**Hand-over after the visit: small tracked robot chassis for schools**

The customer supplies robotics classes. They need a small tracked base that arrives with its drives fitted. Pupils add their own controller, motor driver, battery and sensors. Volume is 4,000 a year.

What they need:

- Stows in a tray 220 x 190 mm inside, with 70 mm under the lid. Chassis no heavier than 600 g.
- Carries 2 kg, and offers a flat top of at least 120 x 64 mm.
- Their board plate has four M3 holes, 57 mm apart across the chassis and 60 to 70 mm along it. A sensor bracket near one end has two M3 holes 26 mm apart across.
- Supply is 12 V, with at most 11 W for steady driving on the level. It must still drive on the level from a 6 V pack.
- Their driver board has two channels, 2 A each, with keyed two-pole sockets at 2.5 mm pitch. The leads must reach 70 mm over the top from where they come up.
- With 2 kg aboard at 12 V: 0.7 m/s on a level floor, up a 1 m ramp of 20 degrees, and a turn on the spot without shedding a track.
- The underside clears cables and door strips 10 mm high.
- Used indoors on hard floors and short carpet, with fluff and some grit, at 10 to 35 °C.
- A teacher must be able to mend a damaged track with hand tools.

Our side: we are a hobby-kit maker with a small sheet and plastics shop. No mould may have more than one side action. Assembly is by hand, with screwdrivers and a small arbor press.

The designer's answer:

## What 2 kg asks of each track

The chassis should come out near 0.5 kg, so the laden robot weighs 2.5 kg, or 24.5 N. On an uneven floor a stiff frame can stand on two diagonal wheels, so one wheel may carry 12.3 N with the load centred.

I take 20 teeth at 8 mm pitch. One turn moves the robot 160 mm, and the pitch radius is 25.6 mm. Each sprocket then needs:

- Level floor: about 0.04 N m, an estimate still to be tested.
- Ramp: 24.5 x sin 20° / 2 x 0.0256 = 0.11 N m. Track losses may raise it to 0.16, also an estimate.
- Turn on the spot, friction 0.6, weight on the four wheels: 0.6 x 24.5 x 52 / 142 x 0.0256 = 0.14 N m.

## Speed against torque in the motor

A bought 33 mm spur gearmotor gives 350 rpm free at 12 V, 0.1 N m continuous and 0.3 N m stalled, at 1.2 A. At 0.04 N m it turns at 350 x (1 - 0.04/0.3) = 303 rpm, which is 0.81 m/s. Twice the reduction would suit the ramp, but its free speed is only 0.47 m/s, so it misses 0.7. I keep the faster motor. Ramps and turns exceed its continuous rating for short spells, about 2.3 s on the ramp at 0.16 N m; its maker must say whether it stands them.

Stalled, it pulls the track with 0.3 / 0.0256 = 11.7 N.

## Where two long motors go

| Choice | Taken | Alternative and why it loses |
|---|---|---|
| Motors | Diagonally opposite corners, each driving its sprocket directly | Both at one end: 2 x 43 mm with tags is 86 mm, against 76 between the tabs. A wider frame would still fit the tray, but both motors would weigh on one end |
| Frame | One bent sheet with four tabs | Deck plus side plates: more pieces, and screwed joints that set the axles' alignment |
| Track | Pinned links | One-piece rubber belt: a tear means a new belt |
| Sprocket support | Overhung on the motor shaft | Outboard plate: it fits the width, but adds a plate and a bearing a side, which must line up with the motor shaft |

Apart from the leads, both sides use the same pieces, turned half round. The price is that, driving straight, one track pulls along its top run and the other along its lower run.

The deck is 136 x 72 mm and 2 mm thick, with its top 49.5 mm above the floor. Tabs and motors end 13 mm above the floor.

## The overhung sprocket

The wheel's middle plane lies 30.5 mm beyond the motor's bush. Weight and stall pull combine to √(12.3² + 11.7²) = 17 N. As drawn, with no groove for its retaining clip, the 4 mm shaft is weakest where its flat begins, 29 mm from that plane: 17 x 29 / 5.1 = 97 MPa in bending, which plain steel carries. The real groove will be weaker; its notch and fatigue must be worked out from the maker's drawing. The 7.4 mm bush is weak too: its inner end takes 17 x 30.5 / 7.4 = 70 N and its outer end 87 N. In a turn the floor may also push a wheel sideways with 0.6 x 12.3 = 7.4 N, 29.6 mm below its axis. Those 219 N mm raise the three figures to at most 140 MPa, 100 N and 117 N.

Two toothed rings with a groove between them can't leave a plain two-plate mould in one piece, so the sprocket is two ABS halves. An aluminium coupling drives the inner half by a 7 mm hexagon, and four keys carry the drive to the outer half. The coupling's 6.5 mm nose runs through both and stands 0.2 mm proud of the screw's seat. The M4 screw therefore tightens on metal, and the ABS carries no preload.

## The idler and its stub axle

When the top run pulls, both runs load the idler: 2 x 11.7 N, or 26 N with the weight. At 31 mm from the tab, a bare M4 screw would see about 270 MPa. A 6.6 mm standoff clamped by that screw brings the bending stress above its foot to at most 40 MPa, with the side force included. Preload adds to that, and the screw's torque is still to be worked out.

Two like halves form the wheel. Each holds a 624 ball bearing. The spacer between the inner rings is 5 mm long and the shoulders are 4.6 mm apart, so the axle screw clamps rings and spacer without loading the balls.

## Keeping the track on

Each track has 46 links, 368 mm. A taut loop is 2 x 103.9 + 160 = 367.8 mm, so the top run sags slightly. The idler's slot gives 4 mm of travel, which spans the step between two link counts. There is no spring tensioner.

Guide horns run between the idler's tyres with 0.5 mm of play a side. At the sprocket, teeth tapered by 0.75 mm and link edges bevelled by 0.8 mm add to 0.8 mm of side play. A track up to 2.3 mm off line there should be led back.

## How each piece is made

| Piece | Material | Process | What it asks of the shape |
|---|---|---|---|
| Deck | Aluminium 5052-H32 | Laser, bend | 2 mm inside bend radius, flat tabs |
| Track link | PA6 | Moulding, one side core | Hinge bores stepped to draw one way |
| Track pin | Stainless 304 | Cold heading, knurling | Head at one end only |
| Sprocket halves | ABS | Two-plate moulds | Draft, no undercut |
| Idler half | ABS | Two-plate mould | One shape mates with itself |
| Idler face and back | ABS | One mould, two colours | Pegs in line of draw |
| Coupling | Aluminium 6061-T6 | Turning, milled hexagon | Bores from both ends |
| Axle standoff | Aluminium 6061-T6 | Turning, black anodise | Foot on one end |

Links and pins run to 368,000 a year each, which justifies their tools. Motors, bearings, spacers, screws, washers, nuts, plugs and clips are bought.

## Leads past the motors

Each motor has a red and a black lead ending in a keyed 2.5 mm plug. They travel stowed in clips under the deck and come up through a 13.5 mm hole. The left leads are about 190 mm long. From the farthest tag to the hole is about 107 mm, which leaves 83 over the deck. The right ones, 120 and 150 mm, start within 30 mm of the hole.

## Building and mending

1. Solder the leads, then fix each motor inside its tab with three M3 screws.
2. Fit coupling, set screw, both sprocket halves, and the screw with its washers.
3. Press the inboard bearing into one idler half, add the spacer and screw on the other half. Press in the outboard bearing until it meets the spacer, then the covers.
4. Bolt the idlers to their tabs.
5. Wrap each track and close it with its last pin, set the sag and tighten the nut.

To mend a track, draw the pins at both ends of the damaged link by their heads, from the outer edge, and change the link.

## Check against the brief

| Target | Verdict |
|---|---|
| Tray 220 x 190 x 70 mm | Met: 193 wide, at most 167 long with both idlers fully out, 59 high |
| 600 g | Met: about 0.5 kg |
| Flat top 120 x 64 mm | Met: 136 x 72 |
| Board and bracket holes | Met by slots 57 apart, 58 to 118 along, and 26 apart. Only 1.4 mm is free above a motor's crown, so screws and nuts must sit clear of it |
| 2 kg | Not shown yet: shaft groove and axle preload to be worked out, bush load to be confirmed by the motor's maker, bush wear to be tested |
| 11 W steady at 12 V | 0.25 A x 2 x 12 V = 6 W on the estimated drag; to be tested |
| Level drive at 6 V | 0.04 N m on the same estimate, against 0.15 stalled; to be tested |
| 2 A a channel | Met at stall, with 1.2 A. A sudden reversal from full speed can briefly draw about 2.3 A, so the controller must ramp it |
| Lead reach 70 mm | Met: about 83 |
| 0.7 m/s laden | 0.81 worked out; to be tested |
| 20 degree ramp | Within stall torque at 12 V, above the continuous rating; losses and motor heat to be tested. Grip needs tan 20° = 0.36, which bare PA6 may miss: test it, and pad the crossbars with rubber if it slips |
| Turn on the spot | 0.14 N m at a friction of 0.6, against 0.3 stalled at 12 V; grip on carpet and track retention to be tested |
| 10 mm clearance | Met: 13 |
| Fluff, grit, 10 to 35 °C | To be tested; the hinges are open |
| Mending with hand tools | To be tested: pliers must draw the pins by heads only 0.6 mm high; if they slip, the heads must be higher |
| One side action a mould | Met: one for the link, none elsewhere |
| Screwdrivers and arbor press | Missed: leads need soldering, which the motor's supplier should do; hex keys and a spanner must be added |

Trade-offs, the last two still open:

- At 6 V the laden robot can't be relied on to turn on the spot, since stall torque is only about 0.15 N m.
- At stall a pin presses one ABS tooth at an estimated 60 MPa, close to denting. This is to be tested; if it dents, the outer half needs a harder plastic, such as POM.
- The sprocket's whole load rests on the gearmotor's bush. Its maker must confirm 117 N at the outer end, or the outboard plate returns.

design.py (build123d, millimetres) builds the pieces and their assembly, and ends with product, the parts list, where each made piece names the folder of its shop programs. Its other words: bodies: what moves as one, the first standing still; rolls: how it runs on the floor; cables: drawn only; order: each copy with the way it comes from, and how far; show: about six seconds of the product at work; along: threaded on before the wire is fixed; carries: the load of its use; yearly: how many are made in a year; spec: the ratings, loads, sizes and flows of such a product; tools: tool points with their payload. Part 1 of 2:

FILE: design.py
"""Tracked robot chassis: a bent deck, two gearmotors at opposite corners, two link tracks.

The left side (+y) has its sprocket at -x. The right side is the same, turned half round about z.
"""
import math
from functools import cache

from build123d import *


# Track
PITCH = 8
LINKS = 46  # in each track
KNUCKLE_R = 1.5
HINGE_GAP = 0.25  # from a knuckle to the next link's web
TREAD = 4  # top of the crossbar, above the pins
BAR_W, BAR_TOP_W = 2.4, 2
BAR_X = KNUCKLE_R + HINGE_GAP + BAR_W / 2
BAR_NOTCHES, NOTCH_W, NOTCH_DEPTH = (-8.5, 2.3, 11.5), 1.6, 0.5
# Places across a link are measured outward from the wheels' middle plane.
LINK_IN, LINK_OUT = -16.5, 25.5
BAR_FLAT, BAR_END = (-13.5, 17.5), 22.7
DIMPLES, DIMPLE_D = ((-14.6, 3), (19.6, 2.8)), 1.1  # place across, floor
LUG_W, LUG_H = 4.5, 2.6  # its nose meets the inner ring as the pin meets the outer one, so that both rings drive both ways
FORKS = ((-12.2, -7.5), (-3.5, 0.5), (5, 11.5), (16.3, 21))
WINDOW = (FORKS[2][1], FORKS[3][0])  # for the outer ring's teeth
LANE_BEVEL, KNUCKLE_BEVEL = (0.8, 1.1), 0.4  # across and up; they lead a stray tooth back into its lane
SIDE_PLAY = 0.2
FINGERS = [(a[1] + SIDE_PLAY, b[0] - SIDE_PLAY) for a, b in zip(FORKS[:2], FORKS[1:3])]
FINGER_FLARE = 0.8
POCKET_RIM, POCKET_DEPTH = 0.7, 0.7  # in the tread side of each finger
PAD_H = 1
FLAP_X = (2.2, 6.9)
HORN_Y, HORN_H, HORN_FOOT, HORN_TIP = 6.8, 4.8, (4.2, 2.4), (1.1, 1)
PIN_D, PIN_L, PIN_HEAD_D, PIN_HEAD_H, PIN_KNURL = 1.1, 32, 1.8, 0.6, 3  # it goes in from the outer edge, and is drawn by its head
PIN_GRIP, BORE_END = 0.02, 0.8  # the first fork's bore is blind and only just tight: the knurl's crests key into it
FORK_BORES, FINGER_BORES = (PIN_D - PIN_GRIP, 1.3, 1.34, 1.38), (1.3, 1.34)  # stepped so that the cores draw
BORE_SHIFT = 0.09  # the free bores lie this far toward the crossbar, so that a pulled track keeps its pitch
FORK_BORE_X, FINGER_BORE_X = (0,) + (BORE_SHIFT,) * 3, (PITCH - BORE_SHIFT,) * 2
TOOTH_X = (BAR_X + BAR_W / 2 + PITCH - PIN_D / 2) / 2  # a tooth stands midway between the crossbar and the next pin

# Layout
TEETH = 20
PITCH_R = PITCH / 2 / math.sin(math.pi / TEETH)
SEAT_R = PITCH / 2 / math.tan(math.pi / TEETH) - KNUCKLE_R  # inner face of a link that lies on a wheel
WHEELBASE = 103.9
AXLE_X, AXLE_Z = WHEELBASE / 2, PITCH_R + TREAD
WHEEL_Y = 71
SPROCKET_TURN = -90
DRAFT, INSIDE_R = 1, 0.6  # of the mouldings

# Deck
SHEET, BEND_R = 2, 2
DECK_L, DECK_W, DECK_Z, DECK_CORNER = 136, 72, 49.5, 1.5
TAB_X, TAB_DEPTH, TAB_CORNER = (25.5, 66), 36.5, 8
TAB_IN = DECK_W / 2 + BEND_R
TAB_OUT = TAB_IN + SHEET
SLOT_W = 3.8
SLOTS = [(x, side * y, length) for x, y, length in ((-44, 28.5, 30), (44, 28.5, 30), (43, 13, 34.5)) for side in (1, -1)]
DECK_HOLE_D = 3.6
DECK_HOLES = [(-54, 21.3), (-54, -21.3), (-39, 21.3), (-26.5, -21.3), (-10.5, 28), (-10.5, -28), (7.5, 0), (26.5, 0)]
CABLE_HOLE_X, CABLE_HOLE_D = 42.7, 13.5
M3_CLEAR, M4_CLEAR = 3.4, 4.3
BOSS_CLEAR = 8.4
AXLE_TRAVEL = 4  # the idler's slot, under its washer, sets the track over one link's length

# Gearmotor 33GB-520; z runs out along the shaft from the face that seats on the tab
MOTOR_D, MOTOR_L, GEARBOX_L, CAP_L = 33, 38.5, 16.5, 2
MOTOR_OFFSET = 5  # from the shaft to the motor's middle
MOTOR_SCREW_R = 13.5
MOTOR_SCREWS = [(MOTOR_OFFSET - MOTOR_SCREW_R * math.cos(a), MOTOR_SCREW_R * math.sin(a)) for a in map(math.radians, (60, 180, 300))]
SHAFT_D, SHAFT_FLAT, SHAFT_L, FLAT_L, SHAFT_PLAY = 4, 3.5, 14, 10, 0.03
BUSH_D, BUSH_H = 8, 2.5
FRONT_PLATE, BACK_PLATE, CAN_WALL = 4, 1.5, 0.8
ROTOR_D, ROTOR_STACK, ROTOR_SHAFT_D, AIR_GAP = 23, (-29, -21), 2, 0.4
MAGNET_ARC = 130
COMMUTATOR_D, COMMUTATOR = 5, (-36, -32)
CAP_BOSS_D, CAP_BOSS_H = 10, 2
TAG_R, TAG_W, TAG_T, TAG_H = 12.5, 2.8, 0.5, 4.5
MODULE, PINION, WHEELS = 0.4, 12, (30, 32, 31)  # three spur stages, 17.2 : 1
STAGES = ((-14.5, -12.5), (-12, -9.5), (-9, -5))
GEAR_AXLE_D, END_PLAY = 2, 0.1
FIRST_GEAR_ANGLE = 20

# Coupling
COUPLING_D, COUPLING_START = 12, TAB_OUT + 1.5
HEX_AF, HEX_L, HEX_CORNER = 7, 8, 0.15
HEX_PLAY, HEX_END_GAP = 0.04, 0.3  # at the floor of the drafted socket
NOSE_D, NOSE_PLAY = 6.5, 0.2  # the nose runs through both halves to the washer, so that the screw tightens on metal
NOSE_PROUD = 0.2  # it stands this far over the floor of the screw's well, so that the washer meets it before the ABS
SET_SCREW_AT, SHAFT_BORE_L, COUPLING_THREAD_L = 5.5, 11, 10
REAM_STOCK, REAM_RUNOUT = 0.2, 0.5  # the drill that goes before the reamer
M3, M3_CORE, SET_SCREW_L = 3, 2.5, 4
M4, M4_CORE, M4_PITCH = 4, 3.3, 0.7
LEAD_IN = 0.4

# Sprocket; z runs outward from the wheels' middle plane
WALL = 1.7
RING_Z = (13, 15.5)
TIP_R, TIP_W, TOOTH_W, ROOT_W, ROOT_FILLET = 26.9, 0.9, 2.3, 3.4, 1.5
TIP_T = 1  # outside the pitch circle the teeth taper to this thickness
ROOT_R = SEAT_R - 0.05
RIM_R, RIM_BACK, BAND_R, BAND_H = 17.3, 12, 22.6, 0.4
RIVET_R, RIVET_D, RIVET_H = 20.6, 1.1, 0.4
CHANNEL_W = 2.4  # the outer ring's rivet heads stand in a shallow channel
HUB_D, HUB_FACE, HUB_BORE = 21.5, 12.2, 11
HUB_FLOOR, PILOT_D, PILOT_L, PILOT_PLAY = -2.5, 14, 4.5, 0.2
SPOKES, SPOKE_W, SPOKE_BACK, SPOKE_SAG, SPOKE_FILLET = 10, 1.8, 6.5, 0.6, 1
KEYS, KEY_W, KEY_L, KEY_R = 4, 3, 4.5, (9.2, 10.4)
KEY_PLAY = (0.2, 0.02)  # radial, and across the tapered keys' roots, which keep the two rings in step
BOWL_FACE = ((19.5, -RING_Z[1]), (14.8, -10), (12.2, -2))
BOWL_BACK = ((19.7, -RING_Z[0]), (16.2, -8.6), (14, 0))
BOWL_HUB_D, BOWL_HUB_H, BOSS_D, BOSS_H = 18, 6.5, 12.5, 15
NOSE_END = HUB_FLOOR + NOSE_PROUD
COUPLING_SHOULDER, COUPLING_L = WHEEL_Y - BOSS_H - COUPLING_START, WHEEL_Y + NOSE_END - COUPLING_START

# Idler; z runs outward from the wheels' middle plane
IDLER_R, TYRE_Z, TYRE_EDGE = SEAT_R - 0.05, (8.5, 18), 0.6
FACE_R, FACE_T, FACE_SEAT, FACE_EDGE = 21, 1.2, 16.4, 0.2
FACE_PLAY = 0.6  # the pegs centre the face; the recess clears the gate's stub on its edge
PEGS, PEG_R, PEG_Z, PEG_D = 3, 12, (7.7, 12.5), 2  # pegs on the face, measured over their ribs
PEG_CORE_D, PEG_RIB_T = 1.7, 0.5
SOCKET_D, SOCKET_BORE, SOCKET_END = 4.2, 1.9, 7.5  # round sockets in the dish crush the pegs' ribs
IDLER_WALL = 1.3
IDLER_HUB_R, IDLER_HUB_H, IDLER_BORE_R = 8.5, 8, 5.4
CAP_R, CAP_Z, CAP_STEP, CAP_HOLE_D = 8.7, 12, 0.5, 8.4
CAP_BOLTS, CAP_BOLT_R, CAP_BOLT_D, CAP_BOLT_H = 6, 6.7, 1.5, 0.8
COLLAR_D, COLLAR_H = 10.2, 0.5
# Three screws draw the two like halves together, each from a well in one into a post of the other
HUB_SCREWS, HUB_SCREW_R, HUB_SCREW_ANGLE = 3, 10.5, 36  # posts at this angle from the pegs, wells as far the other way
HUB_SCREW_D, HUB_SCREW_L, HUB_SCREW_HEAD = 2.2, 9.5, (4.2, 1.8)
POST_D, POST_BORE = 5.2, 1.8
WELL_D, WELL_BORE, WELL_FLOOR, WELL_HOLE = 6.8, 4.6, 2.3, 2.4
SPIGOT_D, SPIGOT_H, SPIGOT_PLAY = 3.8, 0.8, 0.15  # the posts' ends centre and clock the halves
BEARING_D, BEARING_W, SEAT_PLAY, BEARING_GRIP = 13, 5, 0.1, 4.2  # ball bearing 624
RIBS, RIB_D, RIB_PRESS = 6, 1, 0.2  # crush ribs grip the outer ring
SPACER_D, SPACER_L = 8, 5
BEARING_FLOAT = 0.4  # the inboard bearing locates the wheel; the outboard one stands this far off its shoulder, so that the axle screw loads no balls
SPACER_PLAY, SHOULDER_H = 0.6, 0.5  # the hub's bore keeps the spacer in line for the axle screw, and clears the inner rings
SHOULDER_Z = (SPACER_L - BEARING_FLOAT) / 2
BEARING_IN, BEARING_OUT = SHOULDER_Z + BEARING_W, SHOULDER_Z + BEARING_FLOAT + BEARING_W
STANDOFF_D, STANDOFF_BORE, FOOT_D, FOOT_H = 6.6, 4.1, 11, 2.5  # the foot bridges the slot
STANDOFF_L = WHEEL_Y - BEARING_IN - TAB_OUT
WASHER_T, WIDE_WASHER_T, SPRING_WASHER_T = 0.8, 1, 0.9

# Leads
LEAD_D, PLUG_SIZE, PLUG_PITCH = 1.4, (7.5, 7.3, 4), 2.5  # two-pole plug XH 2.5
CLIP_SIZE, CLIP_T, CLIP_ARM_W = 10, 1, 5  # self-adhesive clips under the deck
LEAD_Z = DECK_Z - SHEET - CLIP_T - LEAD_D / 2
# The spare length lies in a bight under the deck, out along one lane and back along the other to the cable hole
LANES, BIGHT_X, CLIP_X, PLUG_X = (19, 7), -18, (-4, 17), 25.5
# Each pair's way from its motor to the first clip, as place and heading in plan; the black lead first passes behind the end cap
LEAD_WAYS = {"left": [((-22, -13, 40), 10), ((16, -LANES[1], 41), 0), ((16, -LANES[0], 43), 180)], "right": [((22, LANES[0], 42), 180)]}
BEHIND_CAP = (-47, -16, 33)

UP = (Align.CENTER, Align.CENTER, Align.MIN)
DOWN = (Align.CENTER, Align.CENTER, Align.MAX)
SLOPE = math.tan(math.radians(DRAFT))


def polar(radius, degrees):
    return radius * math.cos(math.radians(degrees)), radius * math.sin(math.radians(degrees))


def across(y):
    """The upright plane at y, with x to the right and z up; its normal points to -y."""
    return Plane.XZ.offset(-y)


def outline(*points):
    """A polygon through the points, whichever way round they run."""
    area = sum(a[0] * b[1] - b[0] * a[1] for a, b in zip(points, points[1:] + points[:1]))
    with BuildSketch(mode=Mode.PRIVATE) as sketch:
        Polygon(*(points if area > 0 else points[::-1]), align=None)
    return sketch.sketch


def corners(sketch, *points):
    """The sketch's vertices at these points."""
    return [v for v in sketch.vertices() if any(math.dist((v.X, v.Y), point) < 0.01 for point in points)]


def turned(*points):
    """The body that a section of (radius, z) points sweeps about z."""
    with BuildPart(mode=Mode.PRIVATE) as body:
        revolve(Plane.YZ * outline(*points), Axis.Z)
    return body.part


# ---------------------------------------------------------------- deck

def motor_holes():
    """(x, z, diameter) of the holes in the left motor's tab."""
    return [(-AXLE_X, AXLE_Z, BOSS_CLEAR), *((x - AXLE_X, AXLE_Z + y, M3_CLEAR) for x, y in MOTOR_SCREWS)]


def make_deck():
    bend_z = DECK_Z - SHEET - BEND_R
    tab_l, tab_middle, tab_end = TAB_X[1] - TAB_X[0], sum(TAB_X) / 2, DECK_Z - TAB_DEPTH
    with BuildPart() as deck:
        with BuildSketch(Plane.XY.offset(DECK_Z)):
            RectangleRounded(DECK_L, DECK_W, DECK_CORNER)
            for x, y, length in SLOTS:
                with Locations((x, y)):
                    SlotCenterToCenter(length, SLOT_W, mode=Mode.SUBTRACT)
            with Locations(*DECK_HOLES):
                Circle(DECK_HOLE_D / 2, mode=Mode.SUBTRACT)
            with Locations((CABLE_HOLE_X, 0)):
                Circle(CABLE_HOLE_D / 2, mode=Mode.SUBTRACT)
        extrude(amount=-SHEET)
        for side in (1, -1):
            for end in (1, -1):
                with BuildSketch(Plane.YZ.offset(end * tab_middle)):
                    with Locations((side * DECK_W / 2, bend_z)):
                        Circle(BEND_R + SHEET)
                        Circle(BEND_R, mode=Mode.SUBTRACT)
                        Rectangle(2 * SHEET + BEND_R, 2 * SHEET + BEND_R, align=(Align.MIN if side > 0 else Align.MAX, Align.MIN), mode=Mode.INTERSECT)
                extrude(amount=tab_l / 2, both=True)
                with BuildSketch(across(side * (TAB_IN + SHEET / 2))) as tab:
                    with Locations((end * tab_middle, tab_end)):
                        Rectangle(tab_l, bend_z - tab_end, align=(Align.CENTER, Align.MIN))
                    fillet(tab.vertices().group_by(Axis.Y)[0], TAB_CORNER)
                    if side == end:
                        with Locations((side * AXLE_X, AXLE_Z)):
                            SlotCenterToCenter(AXLE_TRAVEL, M4_CLEAR, mode=Mode.SUBTRACT)
                    else:
                        for x, z, d in motor_holes():
                            with Locations((side * x, z)):
                                Circle(d / 2, mode=Mode.SUBTRACT)
                extrude(amount=SHEET / 2, both=True)
    return deck.part


# ---------------------------------------------------------------- track

def make_track_link():
    """x runs from this link's pin to the next one, y outward, z toward the tread."""
    web = (KNUCKLE_R + HINGE_GAP, PITCH - KNUCKLE_R - HINGE_GAP)
    bar_back = BAR_X + BAR_W / 2
    nose = bar_back - LUG_W
    with BuildPart() as link:
        # crossbar, rounded off at both ends, with its notches and dimples
        with BuildSketch(across(LINK_IN)) as bar:
            Polygon((web[0], -KNUCKLE_R), (bar_back, -KNUCKLE_R), (bar_back, 0), (BAR_X + BAR_TOP_W / 2, TREAD), (BAR_X - BAR_TOP_W / 2, TREAD), (web[0], 0), align=None)
            fillet(bar.vertices().group_by(Axis.Y)[0].sort_by(Axis.X)[-1], BAR_W / 2)
        extrude(amount=LINK_IN - BAR_END)
        # lug that lies between the inner ring's teeth
        with BuildSketch(across(LINK_IN)) as lug:
            Polygon((nose, -KNUCKLE_R), (BAR_X, -KNUCKLE_R), (BAR_X, LUG_H), (web[0], LUG_H), (nose, PAD_H / 2), align=None)
            fillet(corners(lug, (nose, -KNUCKLE_R)), KNUCKLE_R)
        extrude(amount=LINK_IN - FORKS[0][0])
        with BuildSketch(Plane.YZ):
            with BuildLine():
                Polyline((LINK_IN, TREAD - BAR_FLAT[0] + LINK_IN), (LINK_IN, -KNUCKLE_R), (BAR_END, -KNUCKLE_R), (BAR_END, 0))
                TangentArc((BAR_FLAT[1], TREAD), (BAR_END, 0), tangent=(1, 0))
                Line((BAR_FLAT[0], TREAD), (BAR_FLAT[1], TREAD))
                TangentArc((BAR_FLAT[0], TREAD), (LINK_IN, TREAD - BAR_FLAT[0] + LINK_IN), tangent=(-1, 0))
            make_face()
            with Locations(*((y, TREAD) for y in BAR_NOTCHES)):
                Polygon((-NOTCH_W / 2, 0), (0, -NOTCH_DEPTH), (NOTCH_W / 2, 0), align=None, mode=Mode.SUBTRACT)
        extrude(amount=PITCH, both=True, mode=Mode.INTERSECT)
        with Locations(*((BAR_X, y, floor) for y, floor in DIMPLES)):
            Cylinder(DIMPLE_D / 2, TREAD, align=UP, mode=Mode.SUBTRACT)
        # web on both sides of the window, and the flap at the outer edge
        flap_root = FORKS[3][1] + SIDE_PLAY
        with BuildSketch():
            Polygon((web[0], FORKS[0][0]), (web[1], FORKS[0][0]), (web[1], WINDOW[0]), (web[0], WINDOW[0]), align=None)
            Polygon((web[0], WINDOW[1]), (web[1], WINDOW[1]), (web[1], flap_root), (FLAP_X[1], flap_root), (FLAP_X[1], LINK_OUT),
                    (FLAP_X[0] + PAD_H, LINK_OUT), (FLAP_X[0], BAR_END), (web[0], BAR_END), align=None)
        extrude(amount=-KNUCKLE_R)
        with BuildSketch():
            Polygon((BAR_X, WINDOW[1]), (web[1], WINDOW[1] + FINGER_FLARE), (web[1], FORKS[3][1] - FINGER_FLARE), (BAR_X, FORKS[3][1]), align=None)
        extrude(amount=PAD_H)
        # four forks hold the pin; two fingers turn on the next link's
        for spans, bores, places, pin_x in ((FORKS, FORK_BORES, FORK_BORE_X, 0), (FINGERS, FINGER_BORES, FINGER_BORE_X, PITCH)):
            for (y0, y1), bore, bore_x in zip(spans, bores, places):
                with BuildSketch(across(y0)):
                    with Locations((pin_x, 0)):
                        Circle(KNUCKLE_R)
                    with Locations(((pin_x + BAR_X) / 2, 0)):
                        Rectangle(abs(pin_x - BAR_X), 2 * KNUCKLE_R)
                    with Locations((bore_x, 0)):
                        Circle(bore / 2, mode=Mode.SUBTRACT)
                extrude(amount=y0 - y1)
        with BuildSketch(across(FORKS[0][0])):
            Circle(PIN_D / 2)
        extrude(amount=-BORE_END)
        with BuildSketch():
            for y0, y1 in FINGERS:
                Polygon((BAR_X, y0 - 2 * FINGER_FLARE), (web[1], y0), (web[1], y1), (BAR_X, y1 + 2 * FINGER_FLARE), align=None)
        extrude(amount=KNUCKLE_R)
        with BuildSketch(Plane.XY.offset(KNUCKLE_R)):
            flare = 2 * FINGER_FLARE * (web[1] - bar_back) / (web[1] - BAR_X)
            for y0, y1 in FINGERS:
                Polygon((bar_back, y0 + POCKET_RIM - flare), (web[1], y0 + POCKET_RIM), (web[1], y1 - POCKET_RIM), (bar_back, y1 - POCKET_RIM + flare), align=None)
        extrude(amount=-POCKET_DEPTH, mode=Mode.SUBTRACT)
        # bevels beside the teeth's two lanes, on the web and round the knuckles
        for y, way in ((FORKS[0][0], 1), (WINDOW[0], -1), (WINDOW[1], 1)):
            extrude(Plane.YZ.offset(bar_back) * outline((y, -KNUCKLE_R), (y + way * LANE_BEVEL[0], -KNUCKLE_R), (y, LANE_BEVEL[1] - KNUCKLE_R)), web[1] - bar_back, mode=Mode.SUBTRACT)
            revolve(Plane.YZ * outline((y, -KNUCKLE_R), (y + way * KNUCKLE_BEVEL, -KNUCKLE_R), (y, KNUCKLE_BEVEL - KNUCKLE_R)), Axis.Y, 180, mode=Mode.SUBTRACT)
        # guide horns
        for y in (HORN_Y, -HORN_Y):
            for size, z in ((HORN_FOOT, -KNUCKLE_R), (HORN_TIP, -KNUCKLE_R - HORN_H)):
                with BuildSketch(Plane.XY.offset(z)):
                    with Locations((PITCH / 2, y)):
                        Rectangle(*size)
            loft()
    return link.part


def make_track_pin():
    """The head stands on z = 0."""
    # The last PIN_KNURL of the shank has a diamond knurl, and is drawn plain
    with BuildPart() as pin:
        Cylinder(PIN_D / 2, PIN_L, align=DOWN)
        Cylinder(PIN_HEAD_D / 2, PIN_HEAD_H, align=UP)
        fillet(pin.edges().group_by(Axis.Z)[-1], PIN_HEAD_H * 2 / 3)
        chamfer(pin.edges().group_by(Axis.Z)[0], PIN_D / 6)
    return pin.part


def root(f, low, high):
    """Where the rising function f passes zero."""
    for _ in range(32):
        middle = (low + high) / 2
        low, high = (middle, high) if f(middle) < 0 else (low, middle)
    return low


def track_line(dip):
    """The line of the left track's pins, and its length. It starts under the sprocket, climbs round it,
    leaves it dip radians past its top, sags across to the idler and comes back along the floor."""
    wrap, sag_r = PITCH_R * (math.pi + dip), AXLE_X / math.sin(dip) - PITCH_R
    top = 2 * dip * sag_r
    length = 2 * wrap + top + WHEELBASE

    def point(s):
        s %= length
        if s < wrap:
            return -AXLE_X - PITCH_R * math.sin(s / PITCH_R), AXLE_Z - PITCH_R * math.cos(s / PITCH_R)
        if s < wrap + top:
            a = (s - wrap) / sag_r - dip
            return sag_r * math.sin(a), AXLE_Z + AXLE_X / math.tan(dip) - sag_r * math.cos(a)
        if s < 2 * wrap + top:
            a = (s - wrap - top) / PITCH_R - dip
            return AXLE_X + PITCH_R * math.sin(a), AXLE_Z + PITCH_R * math.cos(a)
        return length - s - AXLE_X, AXLE_Z - PITCH_R

    return point, length


def track_pins(turn=0):
    """(x, z) of every pin of the left track, with the sag at which the loop closes.
    The first link lies in the middle of the sprocket's wrap, and goes with it as it turns."""
    start = PITCH_R * (math.radians(90 + turn - 180 / TEETH) - math.atan2(TOOTH_X - PITCH / 2, SEAT_R + KNUCKLE_R))

    def lay(dip):
        point, length = track_line(dip)
        places = [start]
        for _ in range(LINKS):
            last = places[-1]
            places.append(root(lambda s: math.dist(point(s), point(last)) - PITCH, last + PITCH - 1, last + PITCH + 1))
        return [point(s) for s in places[:-1]], start + length - places[-1]

    return lay(root(lambda dip: lay(dip)[1], 0.001, 0.4))[0]


def link_pitches(pins):
    """Each link's angle about y, in degrees."""
    return [math.degrees(math.atan2(a[1] - b[1], b[0] - a[0])) for a, b in zip(pins, pins[1:] + pins[:1])]


# ---------------------------------------------------------------- sprocket

def toothed_ring():
    """The outline of a sprocket ring, with a tooth on +x."""
    flank = ((math.sqrt(ROOT_R ** 2 - ROOT_W ** 2 / 4), ROOT_W / 2), (SEAT_R + KNUCKLE_R, TOOTH_W / 2), (TIP_R, TIP_W / 2))
    with BuildSketch(mode=Mode.PRIVATE) as tooth:
        with BuildLine():
            ThreePointArc(*flank)
            mirror(about=Plane.XZ)
            Line(flank[2], (TIP_R, -TIP_W / 2))
            Line(flank[0], (flank[0][0], -ROOT_W / 2))
        make_face()
    with BuildSketch(mode=Mode.PRIVATE) as ring:
        Circle(ROOT_R)
        with PolarLocations(0, TEETH):
            add(tooth.sketch)
        fillet([v for v in ring.vertices() if abs(math.hypot(v.X, v.Y) - ROOT_R) < 0.01], ROOT_FILLET)
    return ring.sketch


def tooth_tapers():
    """What is taken off both sides of both rings, so that the teeth thin toward their tips."""
    rise = RING_Z[1] - RING_Z[0] - TIP_T
    beyond = 2 * TIP_R - PITCH_R
    return [turned((PITCH_R, side * z), (beyond, side * z), (beyond, side * (z + way * rise))) for side in (1, -1) for z, way in zip(RING_Z, (1, -1))]


def spoke_face():
    """Three points of the dished face of the spokes, as (radius, z)."""
    hub, rim = (HUB_D / 2, HUB_FACE), (RIM_R, RING_Z[1] + BAND_H)
    return hub, ((hub[0] + rim[0]) / 2, (hub[1] + rim[1]) / 2 - SPOKE_SAG), rim


def make_sprocket_outer_half():
    hub_r, bore_r, pilot_r, front = HUB_D / 2, HUB_BORE / 2, PILOT_D / 2, RING_Z[1] + BAND_H
    lean, core_top, nose_r = SLOPE * HUB_FACE, HUB_FACE - WALL, (NOSE_D + NOSE_PLAY) / 2
    with BuildSketch(Plane.XY.offset(front)) as windows:
        Circle(RIM_R + 0.1)
        Circle(hub_r - 0.1, mode=Mode.SUBTRACT)
        with PolarLocations(hub_r, SPOKES):
            Rectangle(2 * hub_r - WALL, SPOKE_W, mode=Mode.SUBTRACT)
        fillet(windows.vertices(), SPOKE_FILLET)
    with BuildPart() as spokes:
        with BuildSketch(Plane.XZ):
            with BuildLine():
                ThreePointArc(*spoke_face())
                Polyline((RIM_R, front), (RIM_R + 1, front), (RIM_R + 1, RIM_BACK), (RIM_R, RIM_BACK), (hub_r - 1, SPOKE_BACK), (hub_r - 1, HUB_FACE), (hub_r, HUB_FACE))
            make_face()
        revolve(axis=Axis.Z)
        extrude(windows.sketch, amount=SPOKE_BACK - front, taper=-DRAFT, mode=Mode.SUBTRACT)
    with BuildPart() as half:
        # toothed ring and its rim
        with BuildSketch(Plane.XY.offset(RING_Z[0])):
            add(toothed_ring())
            Circle(RIM_R + 1, mode=Mode.SUBTRACT)
        extrude(amount=RING_Z[1] - RING_Z[0])
        add(tooth_tapers(), mode=Mode.SUBTRACT)
        add(turned((RIM_R, front), (BAND_R, front), (BAND_R, RING_Z[0]), (RIM_R + WALL + 1, RING_Z[0]), (RIM_R + WALL, RIM_BACK), (RIM_R + SLOPE * (front - RIM_BACK), RIM_BACK)))
        with BuildSketch(Plane.XY.offset(front)):
            Circle(RIVET_R + CHANNEL_W / 2)
            Circle(RIVET_R - CHANNEL_W / 2, mode=Mode.SUBTRACT)
            with PolarLocations(RIVET_R, TEETH):
                Circle(RIVET_D / 2, mode=Mode.SUBTRACT)
        extrude(amount=-RIVET_H, mode=Mode.SUBTRACT)
        # hub with the screw's well, cored from behind; the well's end is the pilot
        core_end, well_corner = ((pilot_r + lean, core_top), (hub_r - WALL, core_top)), (bore_r - lean, HUB_FLOOR)
        with BuildSketch(Plane.YZ) as hub:
            Polygon((nose_r, LEAD_IN - PILOT_L), (nose_r + LEAD_IN, -PILOT_L), (pilot_r - LEAD_IN - lean / 2, -PILOT_L), (pilot_r - lean / 2, LEAD_IN - PILOT_L), (pilot_r, 0), *core_end,
                    (hub_r - WALL + lean, 0), (hub_r - lean, 0), (hub_r, HUB_FACE), (bore_r, HUB_FACE), well_corner, (nose_r, HUB_FLOOR), align=None)
            fillet(corners(hub, *core_end, well_corner), INSIDE_R)
        revolve(axis=Axis.Z)
        add(spokes.part)
        # keys that pass through the inner half
        with BuildSketch():
            with PolarLocations(sum(KEY_R) / 2, KEYS):
                Rectangle(KEY_R[1] - KEY_R[0], KEY_W)
        extrude(amount=-KEY_L, taper=DRAFT)
    return half.part


def make_sprocket_inner_half():
    hub_r, boss_r, floor = BOWL_HUB_D / 2, BOSS_D / 2, BOWL_FACE[2][1]
    lean, pilot_r, nose_r = SLOPE * (BOSS_H - BOWL_HUB_H), (PILOT_D + PILOT_PLAY) / 2, (NOSE_D + NOSE_PLAY) / 2
    with BuildPart() as half:
        with BuildSketch(Plane.XY.offset(-RING_Z[1])):
            add(toothed_ring())
            Circle(BAND_R - 1, mode=Mode.SUBTRACT)
        extrude(amount=RING_Z[1] - RING_Z[0])
        add(tooth_tapers(), mode=Mode.SUBTRACT)
        # bowl, hub and boss
        with BuildSketch(Plane.XZ) as section:
            with BuildLine():
                ThreePointArc(*BOWL_FACE)
                ThreePointArc(*BOWL_BACK)
                Polyline(BOWL_FACE[0], (BAND_R, -RING_Z[1]), (BAND_R, -RING_Z[0]), BOWL_BACK[0])
                Polyline(BOWL_FACE[2], (hub_r, floor), (hub_r - lean, -BOWL_HUB_H), (boss_r, -BOWL_HUB_H), (boss_r - lean, -BOSS_H), (nose_r, -BOSS_H),
                         (nose_r, -PILOT_L), (pilot_r - lean / 2, -PILOT_L), (pilot_r, -LEAD_IN), (pilot_r + LEAD_IN, 0), BOWL_BACK[2])
            make_face()
            fillet(corners(section, BOWL_FACE[2], (boss_r, -BOWL_HUB_H), BOWL_BACK[0]), INSIDE_R)
        revolve(axis=Axis.Z)
        with Locations((0, 0, -RING_Z[1])), PolarLocations(RIVET_R, TEETH):
            Cylinder(RIVET_D / 2, RIVET_H, align=DOWN)
        # socket for the coupling's hexagon
        with BuildSketch(Plane.XY.offset(HEX_L + HEX_END_GAP - BOSS_H)):
            RegularPolygon((HEX_AF + HEX_PLAY) / 2, 6, major_radius=False, rotation=30)
        extrude(amount=-BOSS_H, taper=-DRAFT / 2, mode=Mode.SUBTRACT)
        with Locations((0, 0, -BOSS_H)):
            Cone(HEX_AF / 2 + 2 * LEAD_IN, HEX_AF / 2 - LEAD_IN, 3 * LEAD_IN, align=UP, mode=Mode.SUBTRACT)
        with BuildSketch():
            with PolarLocations(sum(KEY_R) / 2, KEYS):
                Rectangle(KEY_R[1] - KEY_R[0] + KEY_PLAY[0], KEY_W + KEY_PLAY[1])
        extrude(amount=floor, mode=Mode.SUBTRACT)
    return half.part


def make_coupling():
    """z runs outward from the end that goes on the shaft; the set screw comes from +x."""
    with BuildPart() as coupling:
        Cylinder(COUPLING_D / 2, COUPLING_SHOULDER, align=UP)
        chamfer(coupling.edges().filter_by(GeomType.CIRCLE), LEAD_IN)
        with BuildPart() as spigot:
            corner_r, hex_end = HEX_AF / math.sqrt(3) - HEX_CORNER, COUPLING_SHOULDER + HEX_L
            step = corner_r - NOSE_D / 2
            add(turned((0, COUPLING_SHOULDER), (corner_r, COUPLING_SHOULDER), (corner_r, hex_end - step), (NOSE_D / 2, hex_end), (0, hex_end)))
            with BuildSketch(Plane.XY.offset(COUPLING_SHOULDER)):
                RegularPolygon(HEX_AF / 2, 6, major_radius=False, rotation=30)
            extrude(amount=HEX_L, mode=Mode.INTERSECT)
        Cylinder(NOSE_D / 2, COUPLING_L, align=UP)
        chamfer(coupling.edges().group_by(Axis.Z)[-1], LEAD_IN / 2)
        Cylinder(M4_CORE / 2, COUPLING_L, align=UP, mode=Mode.SUBTRACT)
        Cylinder(SHAFT_D / 2, SHAFT_BORE_L, align=UP, mode=Mode.SUBTRACT)
        Cylinder((SHAFT_D - REAM_STOCK) / 2, SHAFT_BORE_L + REAM_RUNOUT, align=UP, mode=Mode.SUBTRACT)
        Cone(SHAFT_D / 2 + LEAD_IN, SHAFT_D / 2, LEAD_IN, align=UP, mode=Mode.SUBTRACT)
        with Locations((0, 0, COUPLING_L)):
            Cylinder(M4 / 2, COUPLING_THREAD_L, align=DOWN, mode=Mode.SUBTRACT)
            Cone(M4 / 2, M4 / 2 + LEAD_IN / 2, LEAD_IN / 2, align=DOWN, mode=Mode.SUBTRACT)
        with Locations(Plane.YZ.shift_origin((0, 0, SET_SCREW_AT))):
            Cylinder(M3 / 2, COUPLING_D, align=UP, mode=Mode.SUBTRACT)
    return coupling.part


# ---------------------------------------------------------------- idler

def make_idler_half():
    seat_r, seat_z, pilot_r = (BEARING_D + SEAT_PLAY) / 2, SHOULDER_Z, (SPACER_D + SPACER_PLAY) / 2
    lean, tyre_in = SLOPE * (TYRE_Z[1] - TYRE_Z[0]), IDLER_R - IDLER_WALL
    dish_edge, dish_root = (FACE_R - 1, FACE_SEAT), (IDLER_HUB_R + 0.5, IDLER_HUB_H)
    hub_corner, tyre_corner = (IDLER_HUB_R, IDLER_HUB_H - IDLER_WALL), (tyre_in - lean, FACE_SEAT - IDLER_WALL)
    recess_r = FACE_R + FACE_PLAY
    # sockets for the face's pegs, and the screws' posts and wells, all hanging from the dish
    with BuildPart() as bosses:
        for count, radius, angle, d, z in ((PEGS, PEG_R, 0, SOCKET_D, SOCKET_END), (HUB_SCREWS, HUB_SCREW_R, HUB_SCREW_ANGLE, POST_D, 0),
                                           (HUB_SCREWS, HUB_SCREW_R, -HUB_SCREW_ANGLE, WELL_D, 0)):
            with Locations((0, 0, z)), PolarLocations(radius, count, angle):
                Cone(d / 2, d / 2 + SLOPE * FACE_SEAT, FACE_SEAT, align=UP)
        with Locations((0, 0, -IDLER_WALL / 2)):
            add(turned((seat_r + 1, 0), (dish_edge[0], 0), dish_edge, dish_root, (seat_r + 1, IDLER_HUB_H)), mode=Mode.INTERSECT)
    with BuildPart() as half:
        with BuildSketch(Plane.XZ) as section:
            Polygon((pilot_r + LEAD_IN, 0), (IDLER_HUB_R - lean, 0), hub_corner, (dish_root[0] + 0.8, hub_corner[1] + 0.3),
                    (FACE_R - 0.4, tyre_corner[1]), tyre_corner, (tyre_in, TYRE_Z[0]), (IDLER_R - lean, TYRE_Z[0]),
                    (IDLER_R, TYRE_Z[1] - TYRE_EDGE), (IDLER_R - TYRE_EDGE, TYRE_Z[1]), (recess_r, TYRE_Z[1]), (recess_r, FACE_SEAT),
                    dish_edge, dish_root, (seat_r + LEAD_IN, IDLER_HUB_H), (seat_r + lean / 3, IDLER_HUB_H - LEAD_IN), (seat_r, seat_z), (IDLER_BORE_R, seat_z),
                    (IDLER_BORE_R, seat_z - SHOULDER_H), (pilot_r, seat_z - SHOULDER_H), (pilot_r, LEAD_IN), align=None)
            fillet(corners(section, hub_corner, tyre_corner), INSIDE_R)
        revolve(axis=Axis.Z)
        add(bosses.part)
        with PolarLocations(PEG_R, PEGS):
            Cylinder(SOCKET_BORE / 2, FACE_SEAT, align=UP, mode=Mode.SUBTRACT)
        # crush ribs in the bearing's seat
        rib_top = RIB_D / 2 - SLOPE / 2 * BEARING_GRIP
        with Locations((0, 0, seat_z)), PolarLocations((BEARING_D - RIB_PRESS + RIB_D) / 2, RIBS, 180 / RIBS):
            Cone(RIB_D / 2, rib_top, BEARING_GRIP, align=UP)
            with Locations((0, 0, BEARING_GRIP)):
                Cone(rib_top, RIB_D / 5, RIB_D * 2 / 3, align=UP)
        # each post ends in a spigot, which enters the underside of a well
        with PolarLocations(HUB_SCREW_R, HUB_SCREWS, HUB_SCREW_ANGLE):
            Cylinder(SPIGOT_D / 2, SPIGOT_H, align=DOWN)
        chamfer(half.edges().group_by(Axis.Z)[0], LEAD_IN * 3 / 4)
        with Locations((0, 0, -SPIGOT_H)), PolarLocations(HUB_SCREW_R, HUB_SCREWS, HUB_SCREW_ANGLE):
            Cone(POST_BORE / 2, POST_BORE / 2 - SLOPE / 2 * FACE_SEAT, FACE_SEAT, align=UP, mode=Mode.SUBTRACT)
        with PolarLocations(HUB_SCREW_R, HUB_SCREWS, -HUB_SCREW_ANGLE):
            Cylinder((SPIGOT_D + SPIGOT_PLAY) / 2, SPIGOT_H + SPIGOT_PLAY, align=UP, mode=Mode.SUBTRACT)
            Cylinder(WELL_HOLE / 2, WELL_FLOOR, align=UP, mode=Mode.SUBTRACT)
            with Locations((0, 0, WELL_FLOOR)):
                Cone(WELL_BORE / 2, WELL_BORE / 2 + SLOPE * FACE_SEAT, FACE_SEAT, align=UP, mode=Mode.SUBTRACT)
    return half.part


def make_idler_face():
    top, cap_back = FACE_SEAT + FACE_T, CAP_Z - CAP_STEP - FACE_T
    with BuildPart() as peg:
        with BuildSketch():
            Circle(PEG_CORE_D / 2)
            Rectangle(PEG_D, PEG_RIB_T)
            Rectangle(PEG_RIB_T, PEG_D)
            Circle(PEG_D / 2, mode=Mode.INTERSECT)
        extrude(amount=PEG_Z[1] - PEG_Z[0])
        Cone(PEG_D / 2 - LEAD_IN, PEG_D / 2 - LEAD_IN + FACE_SEAT, FACE_SEAT, align=UP, mode=Mode.INTERSECT)
    with BuildPart() as face:
        with BuildSketch(Plane.XZ):
            Polygon((CAP_HOLE_D / 2, cap_back), (CAP_R + 0.7, cap_back), (FACE_R - 1.3, FACE_SEAT), (FACE_R - FACE_EDGE, FACE_SEAT), (FACE_R, FACE_SEAT + FACE_EDGE), (FACE_R, top),
                    (FACE_R - 1.5, top), (CAP_R + 0.4, CAP_Z - CAP_STEP), (CAP_R, CAP_Z - CAP_STEP), (CAP_R, CAP_Z),
                    (COLLAR_D / 2, CAP_Z), (COLLAR_D / 2, CAP_Z + COLLAR_H), (CAP_HOLE_D / 2, CAP_Z + COLLAR_H), align=None)
        revolve(axis=Axis.Z)
        with Locations((0, 0, CAP_Z)), PolarLocations(CAP_BOLT_R, CAP_BOLTS):
            Cylinder(CAP_BOLT_D / 2, CAP_BOLT_H, align=UP)
        with Locations((0, 0, PEG_Z[0])), PolarLocations(PEG_R, PEGS):
            add(peg.part)
    return face.part


def make_axle_standoff():
    r, foot_r, bore_r = STANDOFF_D / 2, FOOT_D / 2, STANDOFF_BORE / 2
    with BuildPart() as standoff:
        with BuildSketch(Plane.XZ) as section:
            Polygon((bore_r, 0), (foot_r - LEAD_IN, 0), (foot_r, LEAD_IN), (foot_r, FOOT_H - LEAD_IN), (foot_r - LEAD_IN, FOOT_H), (r, FOOT_H), (r, STANDOFF_L),
                    (bore_r + LEAD_IN / 2, STANDOFF_L), (bore_r, STANDOFF_L - LEAD_IN / 2), align=None)
            fillet(corners(section, (r, FOOT_H)), LEAD_IN)
        revolve(axis=Axis.Z)
    return standoff.part


# ---------------------------------------------------------------- gearmotor (bought)

def gear_centres():
    """Rotor, first gear, second gear and output shaft in the gearbox."""
    spans = [MODULE * (PINION + teeth) / 2 for teeth in WHEELS]
    dx, dy = polar(spans[0], FIRST_GEAR_ANGLE)
    first = (MOTOR_OFFSET + dx, dy)
    far = math.hypot(*first)
    opening = math.acos((far ** 2 + spans[2] ** 2 - spans[1] ** 2) / (2 * far * spans[2]))
    return (MOTOR_OFFSET, 0), first, polar(spans[2], math.degrees(math.atan2(first[1], first[0]) + opening)), (0, 0)


GEAR_AT = gear_centres()


def spur(teeth, stage):
    """A pinion with a tooth, or a wheel with a gap, toward its mate in that stage."""
    a, b = GEAR_AT[stage:stage + 2]
    toward = math.degrees(math.atan2(b[1] - a[1], b[0] - a[0])) + (0 if teeth == PINION else 180 + 180 / teeth)
    shift = 0.3 if teeth == PINION else -0.3
    r, pressure = MODULE * teeth / 2, math.radians(20)
    base, low, high = r * math.cos(pressure), r + MODULE * (shift - 1.25), r + MODULE * (shift + 1)
    involute = lambda angle: math.tan(angle) - angle
    half = lambda at: math.degrees((math.pi / 2 + 2 * shift * math.tan(pressure) - 0.1) / teeth + involute(pressure) - involute(math.acos(min(base / at, 1))))
    flank = [(at, half(at)) for at in (low, (2 * low + high) / 3, (low + 2 * high) / 3, high)]
    tooth = [(at, -angle) for at, angle in flank] + flank[::-1]
    return outline(*(polar(at, toward + 360 * k / teeth + angle) for k in range(teeth) for at, angle in tooth))


def make_gearbox():
    r, inside = MOTOR_D / 2, GEARBOX_L - FRONT_PLATE - BACK_PLATE
    with BuildPart() as box:
        with Locations((MOTOR_OFFSET, 0, 0)):
            Cylinder(r, GEARBOX_L, align=DOWN)
        chamfer(box.edges().filter_by(GeomType.CIRCLE), LEAD_IN)
        with Locations((MOTOR_OFFSET, 0, -FRONT_PLATE)):
            Cylinder(r - CAN_WALL, inside, align=DOWN, mode=Mode.SUBTRACT)
        with Locations((MOTOR_OFFSET, 0, -GEARBOX_L)):
            Cylinder(MODULE * PINION * 3 / 4, BACK_PLATE, align=UP, mode=Mode.SUBTRACT)
        with Locations(*MOTOR_SCREWS):
            Cylinder(1.5, FRONT_PLATE, align=DOWN, mode=Mode.SUBTRACT)
        # fixed axles, with a collar on each side of their gears
        for (x, y), low, high in zip(GEAR_AT[1:3], STAGES, STAGES[1:]):
            with Locations((x, y, -FRONT_PLATE)):
                Cylinder(GEAR_AXLE_D / 2, inside, align=DOWN)
                Cylinder(GEAR_AXLE_D * 2 / 3, -FRONT_PLATE - high[1] - END_PLAY, align=DOWN)
            with Locations((x, y, BACK_PLATE - GEARBOX_L)):
                Cylinder(GEAR_AXLE_D * 2 / 3, low[0] - END_PLAY + GEARBOX_L - BACK_PLATE, align=UP)
        Cylinder(BUSH_D / 2, FRONT_PLATE, align=DOWN, mode=Mode.SUBTRACT)
    return box.part


def make_output_bush():
    with BuildPart() as bush:
        with Locations((0, 0, BUSH_H)):
            Cylinder(BUSH_D / 2, BUSH_H - STAGES[2][1] - END_PLAY, align=DOWN)
        chamfer(bush.edges().group_by(Axis.Z)[-1], LEAD_IN)
        Cylinder(SHAFT_D / 2 + SHAFT_PLAY / 2, GEARBOX_L, mode=Mode.SUBTRACT)
    return bush.part


def make_output_shaft():
    with BuildPart() as shaft:
        with BuildSketch(Plane.XY.offset(STAGES[2][0])):
            add(spur(WHEELS[2], 2))
        extrude(amount=STAGES[2][1] - STAGES[2][0])
        with Locations((0, 0, SHAFT_L)):
            Cylinder((SHAFT_D - SHAFT_PLAY) / 2, SHAFT_L - STAGES[2][0], align=DOWN)
        chamfer(shaft.edges().group_by(Axis.Z)[-1], LEAD_IN)
        with Locations((0, 0, BUSH_H + END_PLAY)):
            Cylinder(3, 0.5, align=UP)  # retaining clip
        with Locations((SHAFT_FLAT - SHAFT_D / 2, 0, SHAFT_L)):
            Box(SHAFT_D, SHAFT_D, FLAT_L, align=(Align.MIN, Align.CENTER, Align.MAX), mode=Mode.SUBTRACT)
    return shaft.part


def compound_gear(stage):
    """The wheel of one stage with the pinion of the next, about its own axle."""
    with BuildPart() as gear:
        with BuildSketch(Plane.XY.offset(STAGES[stage][0])):
            add(spur(WHEELS[stage], stage))
        extrude(amount=STAGES[stage][1] - STAGES[stage][0])
        with BuildSketch(Plane.XY.offset(STAGES[stage][1])):
            add(spur(PINION, stage + 1))
        extrude(amount=STAGES[stage + 1][1] - STAGES[stage][1])
        Cylinder(GEAR_AXLE_D / 2 + SHAFT_PLAY, GEARBOX_L, align=DOWN, mode=Mode.SUBTRACT)
    return gear.part


def make_first_gear():
    return compound_gear(0)


def make_second_gear():
    return compound_gear(1)


def make_motor_can():
    r, length = MOTOR_D / 2 - 0.2, MOTOR_L - CAP_L - GEARBOX_L
    with BuildPart() as can:
        with Locations((0, 0, -GEARBOX_L)):
            Cylinder(r, length, align=DOWN)
        fillet(can.edges().group_by(Axis.Z)[-1], CAN_WALL)
        with Locations((0, 0, -GEARBOX_L - CAN_WALL)):
            Cylinder(r - CAN_WALL, length, align=DOWN, mode=Mode.SUBTRACT)
        with Locations((0, 0, -GEARBOX_L)):
            Cylinder(COMMUTATOR_D / 2, 2 * BACK_PLATE - 2 * END_PLAY)  # front bush
        Cylinder(ROTOR_SHAFT_D / 2 + SHAFT_PLAY, MOTOR_L, align=DOWN, mode=Mode.SUBTRACT)
    return can.part


def make_magnet():
    r = MOTOR_D / 2 - 0.2 - CAN_WALL
    with BuildPart() as magnet:
        with BuildSketch(Plane.XZ):
            with Locations((ROTOR_D / 2 + AIR_GAP, sum(ROTOR_STACK) / 2)):
                Rectangle(r - ROTOR_D / 2 - AIR_GAP, ROTOR_STACK[1] - ROTOR_STACK[0] + 4, align=(Align.MIN, Align.CENTER))
        revolve(axis=Axis.Z, revolution_arc=MAGNET_ARC)
    return magnet.part


def make_end_cap():
    r = MOTOR_D / 2 - 0.2
    with BuildPart() as cap:
        with Locations((0, 0, -MOTOR_L)):
            Cylinder(r, CAP_L, align=UP)
            Cylinder(r - CAN_WALL, 2 * CAP_L, align=UP)
            Cylinder(CAP_BOSS_D / 2, CAP_BOSS_H, align=DOWN)
        with Locations((0, 0, CAP_L - MOTOR_L)):
            Cylinder(r - 2 * CAN_WALL - 1, CAP_L, align=UP, mode=Mode.SUBTRACT)
        with Locations((0, 0, 1 - MOTOR_L - CAP_BOSS_H)):
            Cylinder(ROTOR_SHAFT_D / 2 + SHAFT_PLAY, MOTOR_L, align=UP, mode=Mode.SUBTRACT)
        with Locations((0, 0, -MOTOR_L)), PolarLocations(TAG_R, 2):
            Box(TAG_T, TAG_W, COMMUTATOR[1] + MOTOR_L - 1, align=UP, mode=Mode.SUBTRACT)
    return cap.part


def make_brush():
    """A solder tag with the leaf and brush that it feeds."""
    top = COMMUTATOR[1] - 1
    with BuildPart() as brush:
        with Locations((TAG_R, 0, top)):
            Box(TAG_T, TAG_W, top + MOTOR_L + TAG_H, align=DOWN)
            Box(TAG_R - COMMUTATOR_D / 2, TAG_T, 2, align=(Align.MAX, Align.CENTER, Align.MAX))
        with Locations((COMMUTATOR_D / 2, 0, top)):
            Box(3, 2, 2, align=(Align.MIN, Align.CENTER, Align.MAX))
    return brush.part

def make_rotor():
    stack = ROTOR_STACK[1] - ROTOR_STACK[0]
    with BuildPart() as rotor:
        with BuildSketch(Plane.XY.offset(ROTOR_STACK[0])):
            Circle(ROTOR_D / 2)
            Circle(ROTOR_D / 2 - 1.5, mode=Mode.SUBTRACT)
            with PolarLocations(ROTOR_D / 2, 3, 60):
                Rectangle(6, 2.5, mode=Mode.SUBTRACT)
            with PolarLocations(ROTOR_D / 4 - 0.5, 3):
                Rectangle(ROTOR_D / 2 - 1, 3)
        extrude(amount=stack)
        with Locations((0, 0, sum(ROTOR_STACK) / 2)), PolarLocations(ROTOR_D / 4 + 0.5, 3):
            Box(5.5, 8, stack + 4)  # windings
        with Locations((0, 0, COMMUTATOR[0] - 0.4)):
            Cylinder(COMMUTATOR_D / 2, -COMMUTATOR[0] + 0.4 - GEARBOX_L - BACK_PLATE, align=UP)
        with Locations((0, 0, STAGES[0][1])):
            Cylinder(ROTOR_SHAFT_D / 2, STAGES[0][1] + MOTOR_L + 0.5, align=DOWN)
        with BuildSketch(Plane.XY.offset(STAGES[0][0])):
            add(spur(PINION, 0))
        extrude(amount=STAGES[0][1] - STAGES[0][0])
    return rotor.part


# ---------------------------------------------------------------- standard parts (bought)

def ring(outside, bore, height):
    with BuildPart() as part:
        Cylinder(outside / 2, height, align=UP)
        Cylinder(bore / 2, height, align=UP, mode=Mode.SUBTRACT)
    return part.part


def socket_screw(length):
    """ISO 4762 M4."""
    with BuildPart() as screw:
        Cylinder(3.5, M4, align=UP)
        Cylinder(M4 / 2, length, align=DOWN)
        chamfer([screw.edges().group_by(Axis.Z)[k][0] for k in (0, -1)], LEAD_IN)
        with BuildSketch(Plane.XY.offset(M4)):
            RegularPolygon(1.5, 6, major_radius=False)
        extrude(amount=-2.2, mode=Mode.SUBTRACT)
    return screw.part


def make_axle_screw():
    return socket_screw(50)


def make_sprocket_screw():
    return socket_screw(10)


def make_idler_screw():
    """Pan-head screw for plastics, 2.2 x 9.5."""
    head_d, head_h = HUB_SCREW_HEAD
    with BuildPart() as screw:
        Cylinder(head_d / 2, head_h, align=UP)
        fillet(screw.edges().group_by(Axis.Z)[-1], head_h / 2)
        Cylinder(HUB_SCREW_D / 2, HUB_SCREW_L, align=DOWN)
        chamfer(screw.edges().group_by(Axis.Z)[0], HUB_SCREW_D * 0.4)
        with Locations((0, 0, head_h)), PolarLocations(0, 2, angular_range=180):
            Box(2, 0.5, 1, align=DOWN, mode=Mode.SUBTRACT)
    return screw.part


def make_motor_screw():
    """ISO 7045 M3 x 6."""
    with BuildPart() as screw:
        Cylinder(2.8, 2.4, align=UP)
        fillet(screw.edges().group_by(Axis.Z)[-1], 1.3)
        Cylinder(M3 / 2, 6, align=DOWN)
        chamfer(screw.edges().group_by(Axis.Z)[0], LEAD_IN)
        with Locations((0, 0, 2.4)), PolarLocations(0, 2, angular_range=180):
            Box(3, 0.7, 1.5, align=DOWN, mode=Mode.SUBTRACT)
    return screw.part


def make_set_screw():
    """ISO 4026 M3 x 4."""
    with BuildPart() as screw:
        Cylinder(M3 / 2, SET_SCREW_L, align=DOWN)
        chamfer(screw.edges().group_by(Axis.Z)[0], LEAD_IN)
        with BuildSketch():
            RegularPolygon(0.75, 6, major_radius=False)
        extrude(amount=-1.5, mode=Mode.SUBTRACT)
    return screw.part


def make_lock_nut():
    """ISO 10511 M4."""
    with BuildPart() as nut:
        with BuildSketch():
            RegularPolygon(3.5, 6, major_radius=False)
        extrude(amount=3.2)
        Cylinder(3.3, 5, align=UP)
        fillet(nut.edges().group_by(Axis.Z)[-1], 0.5)
        Cylinder(M4 / 2, 5, align=UP, mode=Mode.SUBTRACT)
    return nut.part


def make_sprocket_washer():
    return ring(9, M4_CLEAR, WASHER_T)


def make_spring_washer():
    """DIN 127 B M4, as the screw presses it flat."""
    with BuildPart() as washer:
        add(ring(7.6, 4.1, SPRING_WASHER_T))
        Box(M4, 0.5, SPRING_WASHER_T, align=(Align.MIN, Align.CENTER, Align.MIN), mode=Mode.SUBTRACT)
    return washer.part


def make_axle_washer():
    return ring(12, M4_CLEAR, WIDE_WASHER_T)


def make_bearing_spacer():
    return ring(SPACER_D, 4.2, SPACER_L)


def make_bearing_inner_ring():
    return ring(6.9, M4, BEARING_W)


def make_bearing_outer_ring():
    """With its shields."""
    with BuildPart() as outer:
        add(ring(BEARING_D, 7, BEARING_W))
        with Locations((0, 0, 0), (0, 0, BEARING_W - 0.3)):
            Cylinder(5.3, 0.3, align=UP, mode=Mode.SUBTRACT)
    return outer.part


def make_motor_plug():
    """The leads enter at x = 0."""
    with BuildPart() as plug:
        Box(*PLUG_SIZE, align=(Align.MIN, Align.CENTER, Align.CENTER))
        with Locations((PLUG_SIZE[0] / 2, 0, PLUG_SIZE[2] / 2)), GridLocations(0, 4, 1, 2):
            Box(PLUG_SIZE[0] - 2, 0.8, 0.7, align=UP)  # keys
        with Locations((PLUG_SIZE[0], 0, 0)), GridLocations(0, PLUG_PITCH, 1, 2):
            Box(4, 1, 1, align=(Align.MAX, Align.CENTER, Align.CENTER), mode=Mode.SUBTRACT)
    return plug.part


def make_lead_clip():
    """The pad sticks on z = 0; both leads run along x, pinched under its arm."""
    with BuildPart() as clip:
        with BuildSketch():
            RectangleRounded(CLIP_SIZE, CLIP_SIZE, CLIP_T)
        extrude(amount=-CLIP_T)
        with Locations((0, 0, -CLIP_T)):
            Box(CLIP_ARM_W, CLIP_SIZE - 2 * CLIP_T, LEAD_D + CLIP_T, align=DOWN)
            with Locations((0, -2 * CLIP_T, 0)):
                Box(CLIP_ARM_W, CLIP_SIZE, LEAD_D, align=DOWN, mode=Mode.SUBTRACT)
    return clip.part


# ---------------------------------------------------------------- places on the left side

SIDES = {"left": Location(), "right": Rotation(0, 0, 180)}
OUTWARD, INWARD, FLIP = Rotation(-90, 0, 0), Rotation(90, 0, 0), Rotation(180, 0, 0)
MOTOR = Pos(-AXLE_X, TAB_IN, AXLE_Z) * OUTWARD
CAN = MOTOR * Pos(MOTOR_OFFSET, 0, 0)
RATIOS = [-teeth / PINION for teeth in WHEELS]
ROTOR, FIRST_GEAR, SECOND_GEAR, SHAFT = (MOTOR * Pos(*at) * Rotation(0, 0, SPROCKET_TURN * math.prod(RATIOS[k:])) for k, at in enumerate(GEAR_AT))
COUPLING = SHAFT * Pos(0, 0, COUPLING_START - TAB_IN)
SPROCKET = SHAFT * Pos(0, 0, WHEEL_Y - TAB_IN)
IDLER = Pos(AXLE_X, WHEEL_Y, AXLE_Z) * OUTWARD
BEARINGS = (IDLER * Pos(0, 0, BEARING_OUT - BEARING_W), IDLER * Pos(0, 0, -BEARING_IN))
PINS = track_pins()
LINK_PITCHES = link_pitches(PINS)
LINK_PLACES = [Pos(x, WHEEL_Y, z) * Rotation(0, angle, 0) for (x, z), angle in zip(PINS, LINK_PITCHES)]
PIN_IN_LINK = Pos(0, FORKS[3][1], 0) * OUTWARD
# The leads of both motors go to the one cable hole, so their places are given for each side.
LEAD_SIDES = {"left": -1, "right": 1}
PLUGS = {side: Pos(PLUG_X, way * LANES[1], DECK_Z - SHEET - PLUG_SIZE[2] / 2) * FLIP for side, way in LEAD_SIDES.items()}
CLIPS = {side: [Pos(x, way * y, DECK_Z - SHEET) * Rotation(0, 0, 90 + 90 * way) for x, y in zip(CLIP_X, LANES)] for side, way in LEAD_SIDES.items()}


def both(piece, *places):
    """The copies of the left side, then those of the right."""
    return [side * place * piece for side in SIDES.values() for place in places]


if __name__ == "__main__":
    cover, plug, clip = make_idler_face(), make_motor_plug(), make_lead_clip()
    assembly = Compound(children=[
        Location() * make_deck(),  # Deck-1
        *both(make_gearbox(), MOTOR),  # Gearbox
        *both(make_output_bush(), MOTOR),  # Output bush
        *both(make_output_shaft(), SHAFT),  # Output shaft
        *both(make_first_gear(), FIRST_GEAR),  # First gear
        *both(make_second_gear(), SECOND_GEAR),  # Second gear
        *both(make_motor_can(), CAN),  # Motor can
        *both(make_magnet(), CAN * Rotation(0, 0, -MAGNET_ARC / 2), CAN * Rotation(0, 0, 180 - MAGNET_ARC / 2)),  # Magnet
        *both(make_rotor(), ROTOR),  # Rotor
        *both(make_end_cap(), CAN),  # End cap
        *both(make_brush(), CAN, CAN * Rotation(0, 0, 180)),  # Brush
        *[place * plug for place in PLUGS.values()],  # Motor plug
        *[place * clip for places in CLIPS.values() for place in places],  # Lead clip
        *both(make_motor_screw(), *(MOTOR * Pos(x, y, SHEET) for x, y in MOTOR_SCREWS)),  # Motor screw
        *both(make_coupling(), COUPLING),  # Coupling
        *both(make_set_screw(), COUPLING * Pos(SHAFT_FLAT - SHAFT_D / 2 + SET_SCREW_L, 0, SET_SCREW_AT) * Rotation(0, 90, 0)),  # Set screw
        *both(make_sprocket_inner_half(), SPROCKET),  # Sprocket inner half
        *both(make_sprocket_outer_half(), SPROCKET),  # Sprocket outer half
        *both(make_sprocket_washer(), SPROCKET * Pos(0, 0, NOSE_END)),  # Sprocket washer
        *both(make_spring_washer(), SPROCKET * Pos(0, 0, NOSE_END + WASHER_T)),  # Spring washer
        *both(make_sprocket_screw(), SPROCKET * Pos(0, 0, NOSE_END + WASHER_T + SPRING_WASHER_T)),  # Sprocket screw
        *both(make_idler_half(), IDLER, IDLER * FLIP),  # Idler half
        *both(make_idler_screw(), *(IDLER * Pos(0, 0, WELL_FLOOR) * place for place in PolarLocations(HUB_SCREW_R, HUB_SCREWS, -HUB_SCREW_ANGLE))),  # Idler screw
        *both(cover, IDLER),  # Idler face
        *both(cover, IDLER * FLIP),  # Idler back
        *both(make_bearing_outer_ring(), *BEARINGS),  # Bearing outer ring
        *both(make_bearing_inner_ring(), *BEARINGS),  # Bearing inner ring
        *both(make_bearing_spacer(), IDLER * Pos(0, 0, -SHOULDER_Z)),  # Bearing spacer
        *both(make_axle_standoff(), Pos(AXLE_X, TAB_OUT, AXLE_Z) * OUTWARD),  # Axle standoff
        *both(make_axle_screw(), IDLER * Pos(0, 0, BEARING_OUT)),  # Axle screw
        *both(make_axle_washer(), Pos(AXLE_X, TAB_IN, AXLE_Z) * INWARD),  # Axle washer
        *both(make_lock_nut(), Pos(AXLE_X, TAB_IN - WIDE_WASHER_T, AXLE_Z) * INWARD),  # Lock nut
        *both(make_track_link(), *LINK_PLACES),  # Track link
        *both(make_track_pin(), *(place * PIN_IN_LINK for place in LINK_PLACES)),  # Track pin
    ])


# ---------------------------------------------------------------- product

GEARMOTOR = "spur gearbox motor 33GB-520, 12 V, 350 rpm, 0.1 N m, 1.2 A stalled"
BLUE_GREY, BLACK = "#565c78 plastic", "#161616 plastic"
LINK_SWING = (-85, 55)  # what one free link allows the next, from straight
SHOW_TURN = 72
IDLER_WRAP = range(LINKS // 2 - 4, LINKS // 2 + 4)  # the links that lie round the idler


def motor_part(material, finish, grams, **more):
    return {"bought": GEARMOTOR, "material": material, "finish": finish, "grams": grams, **more}


def bends(pitches):
    """How far each link is bent against the one before it."""
    return [(angle - pitches[n - 1] + 180) % 360 - 180 for n, angle in enumerate(pitches)]
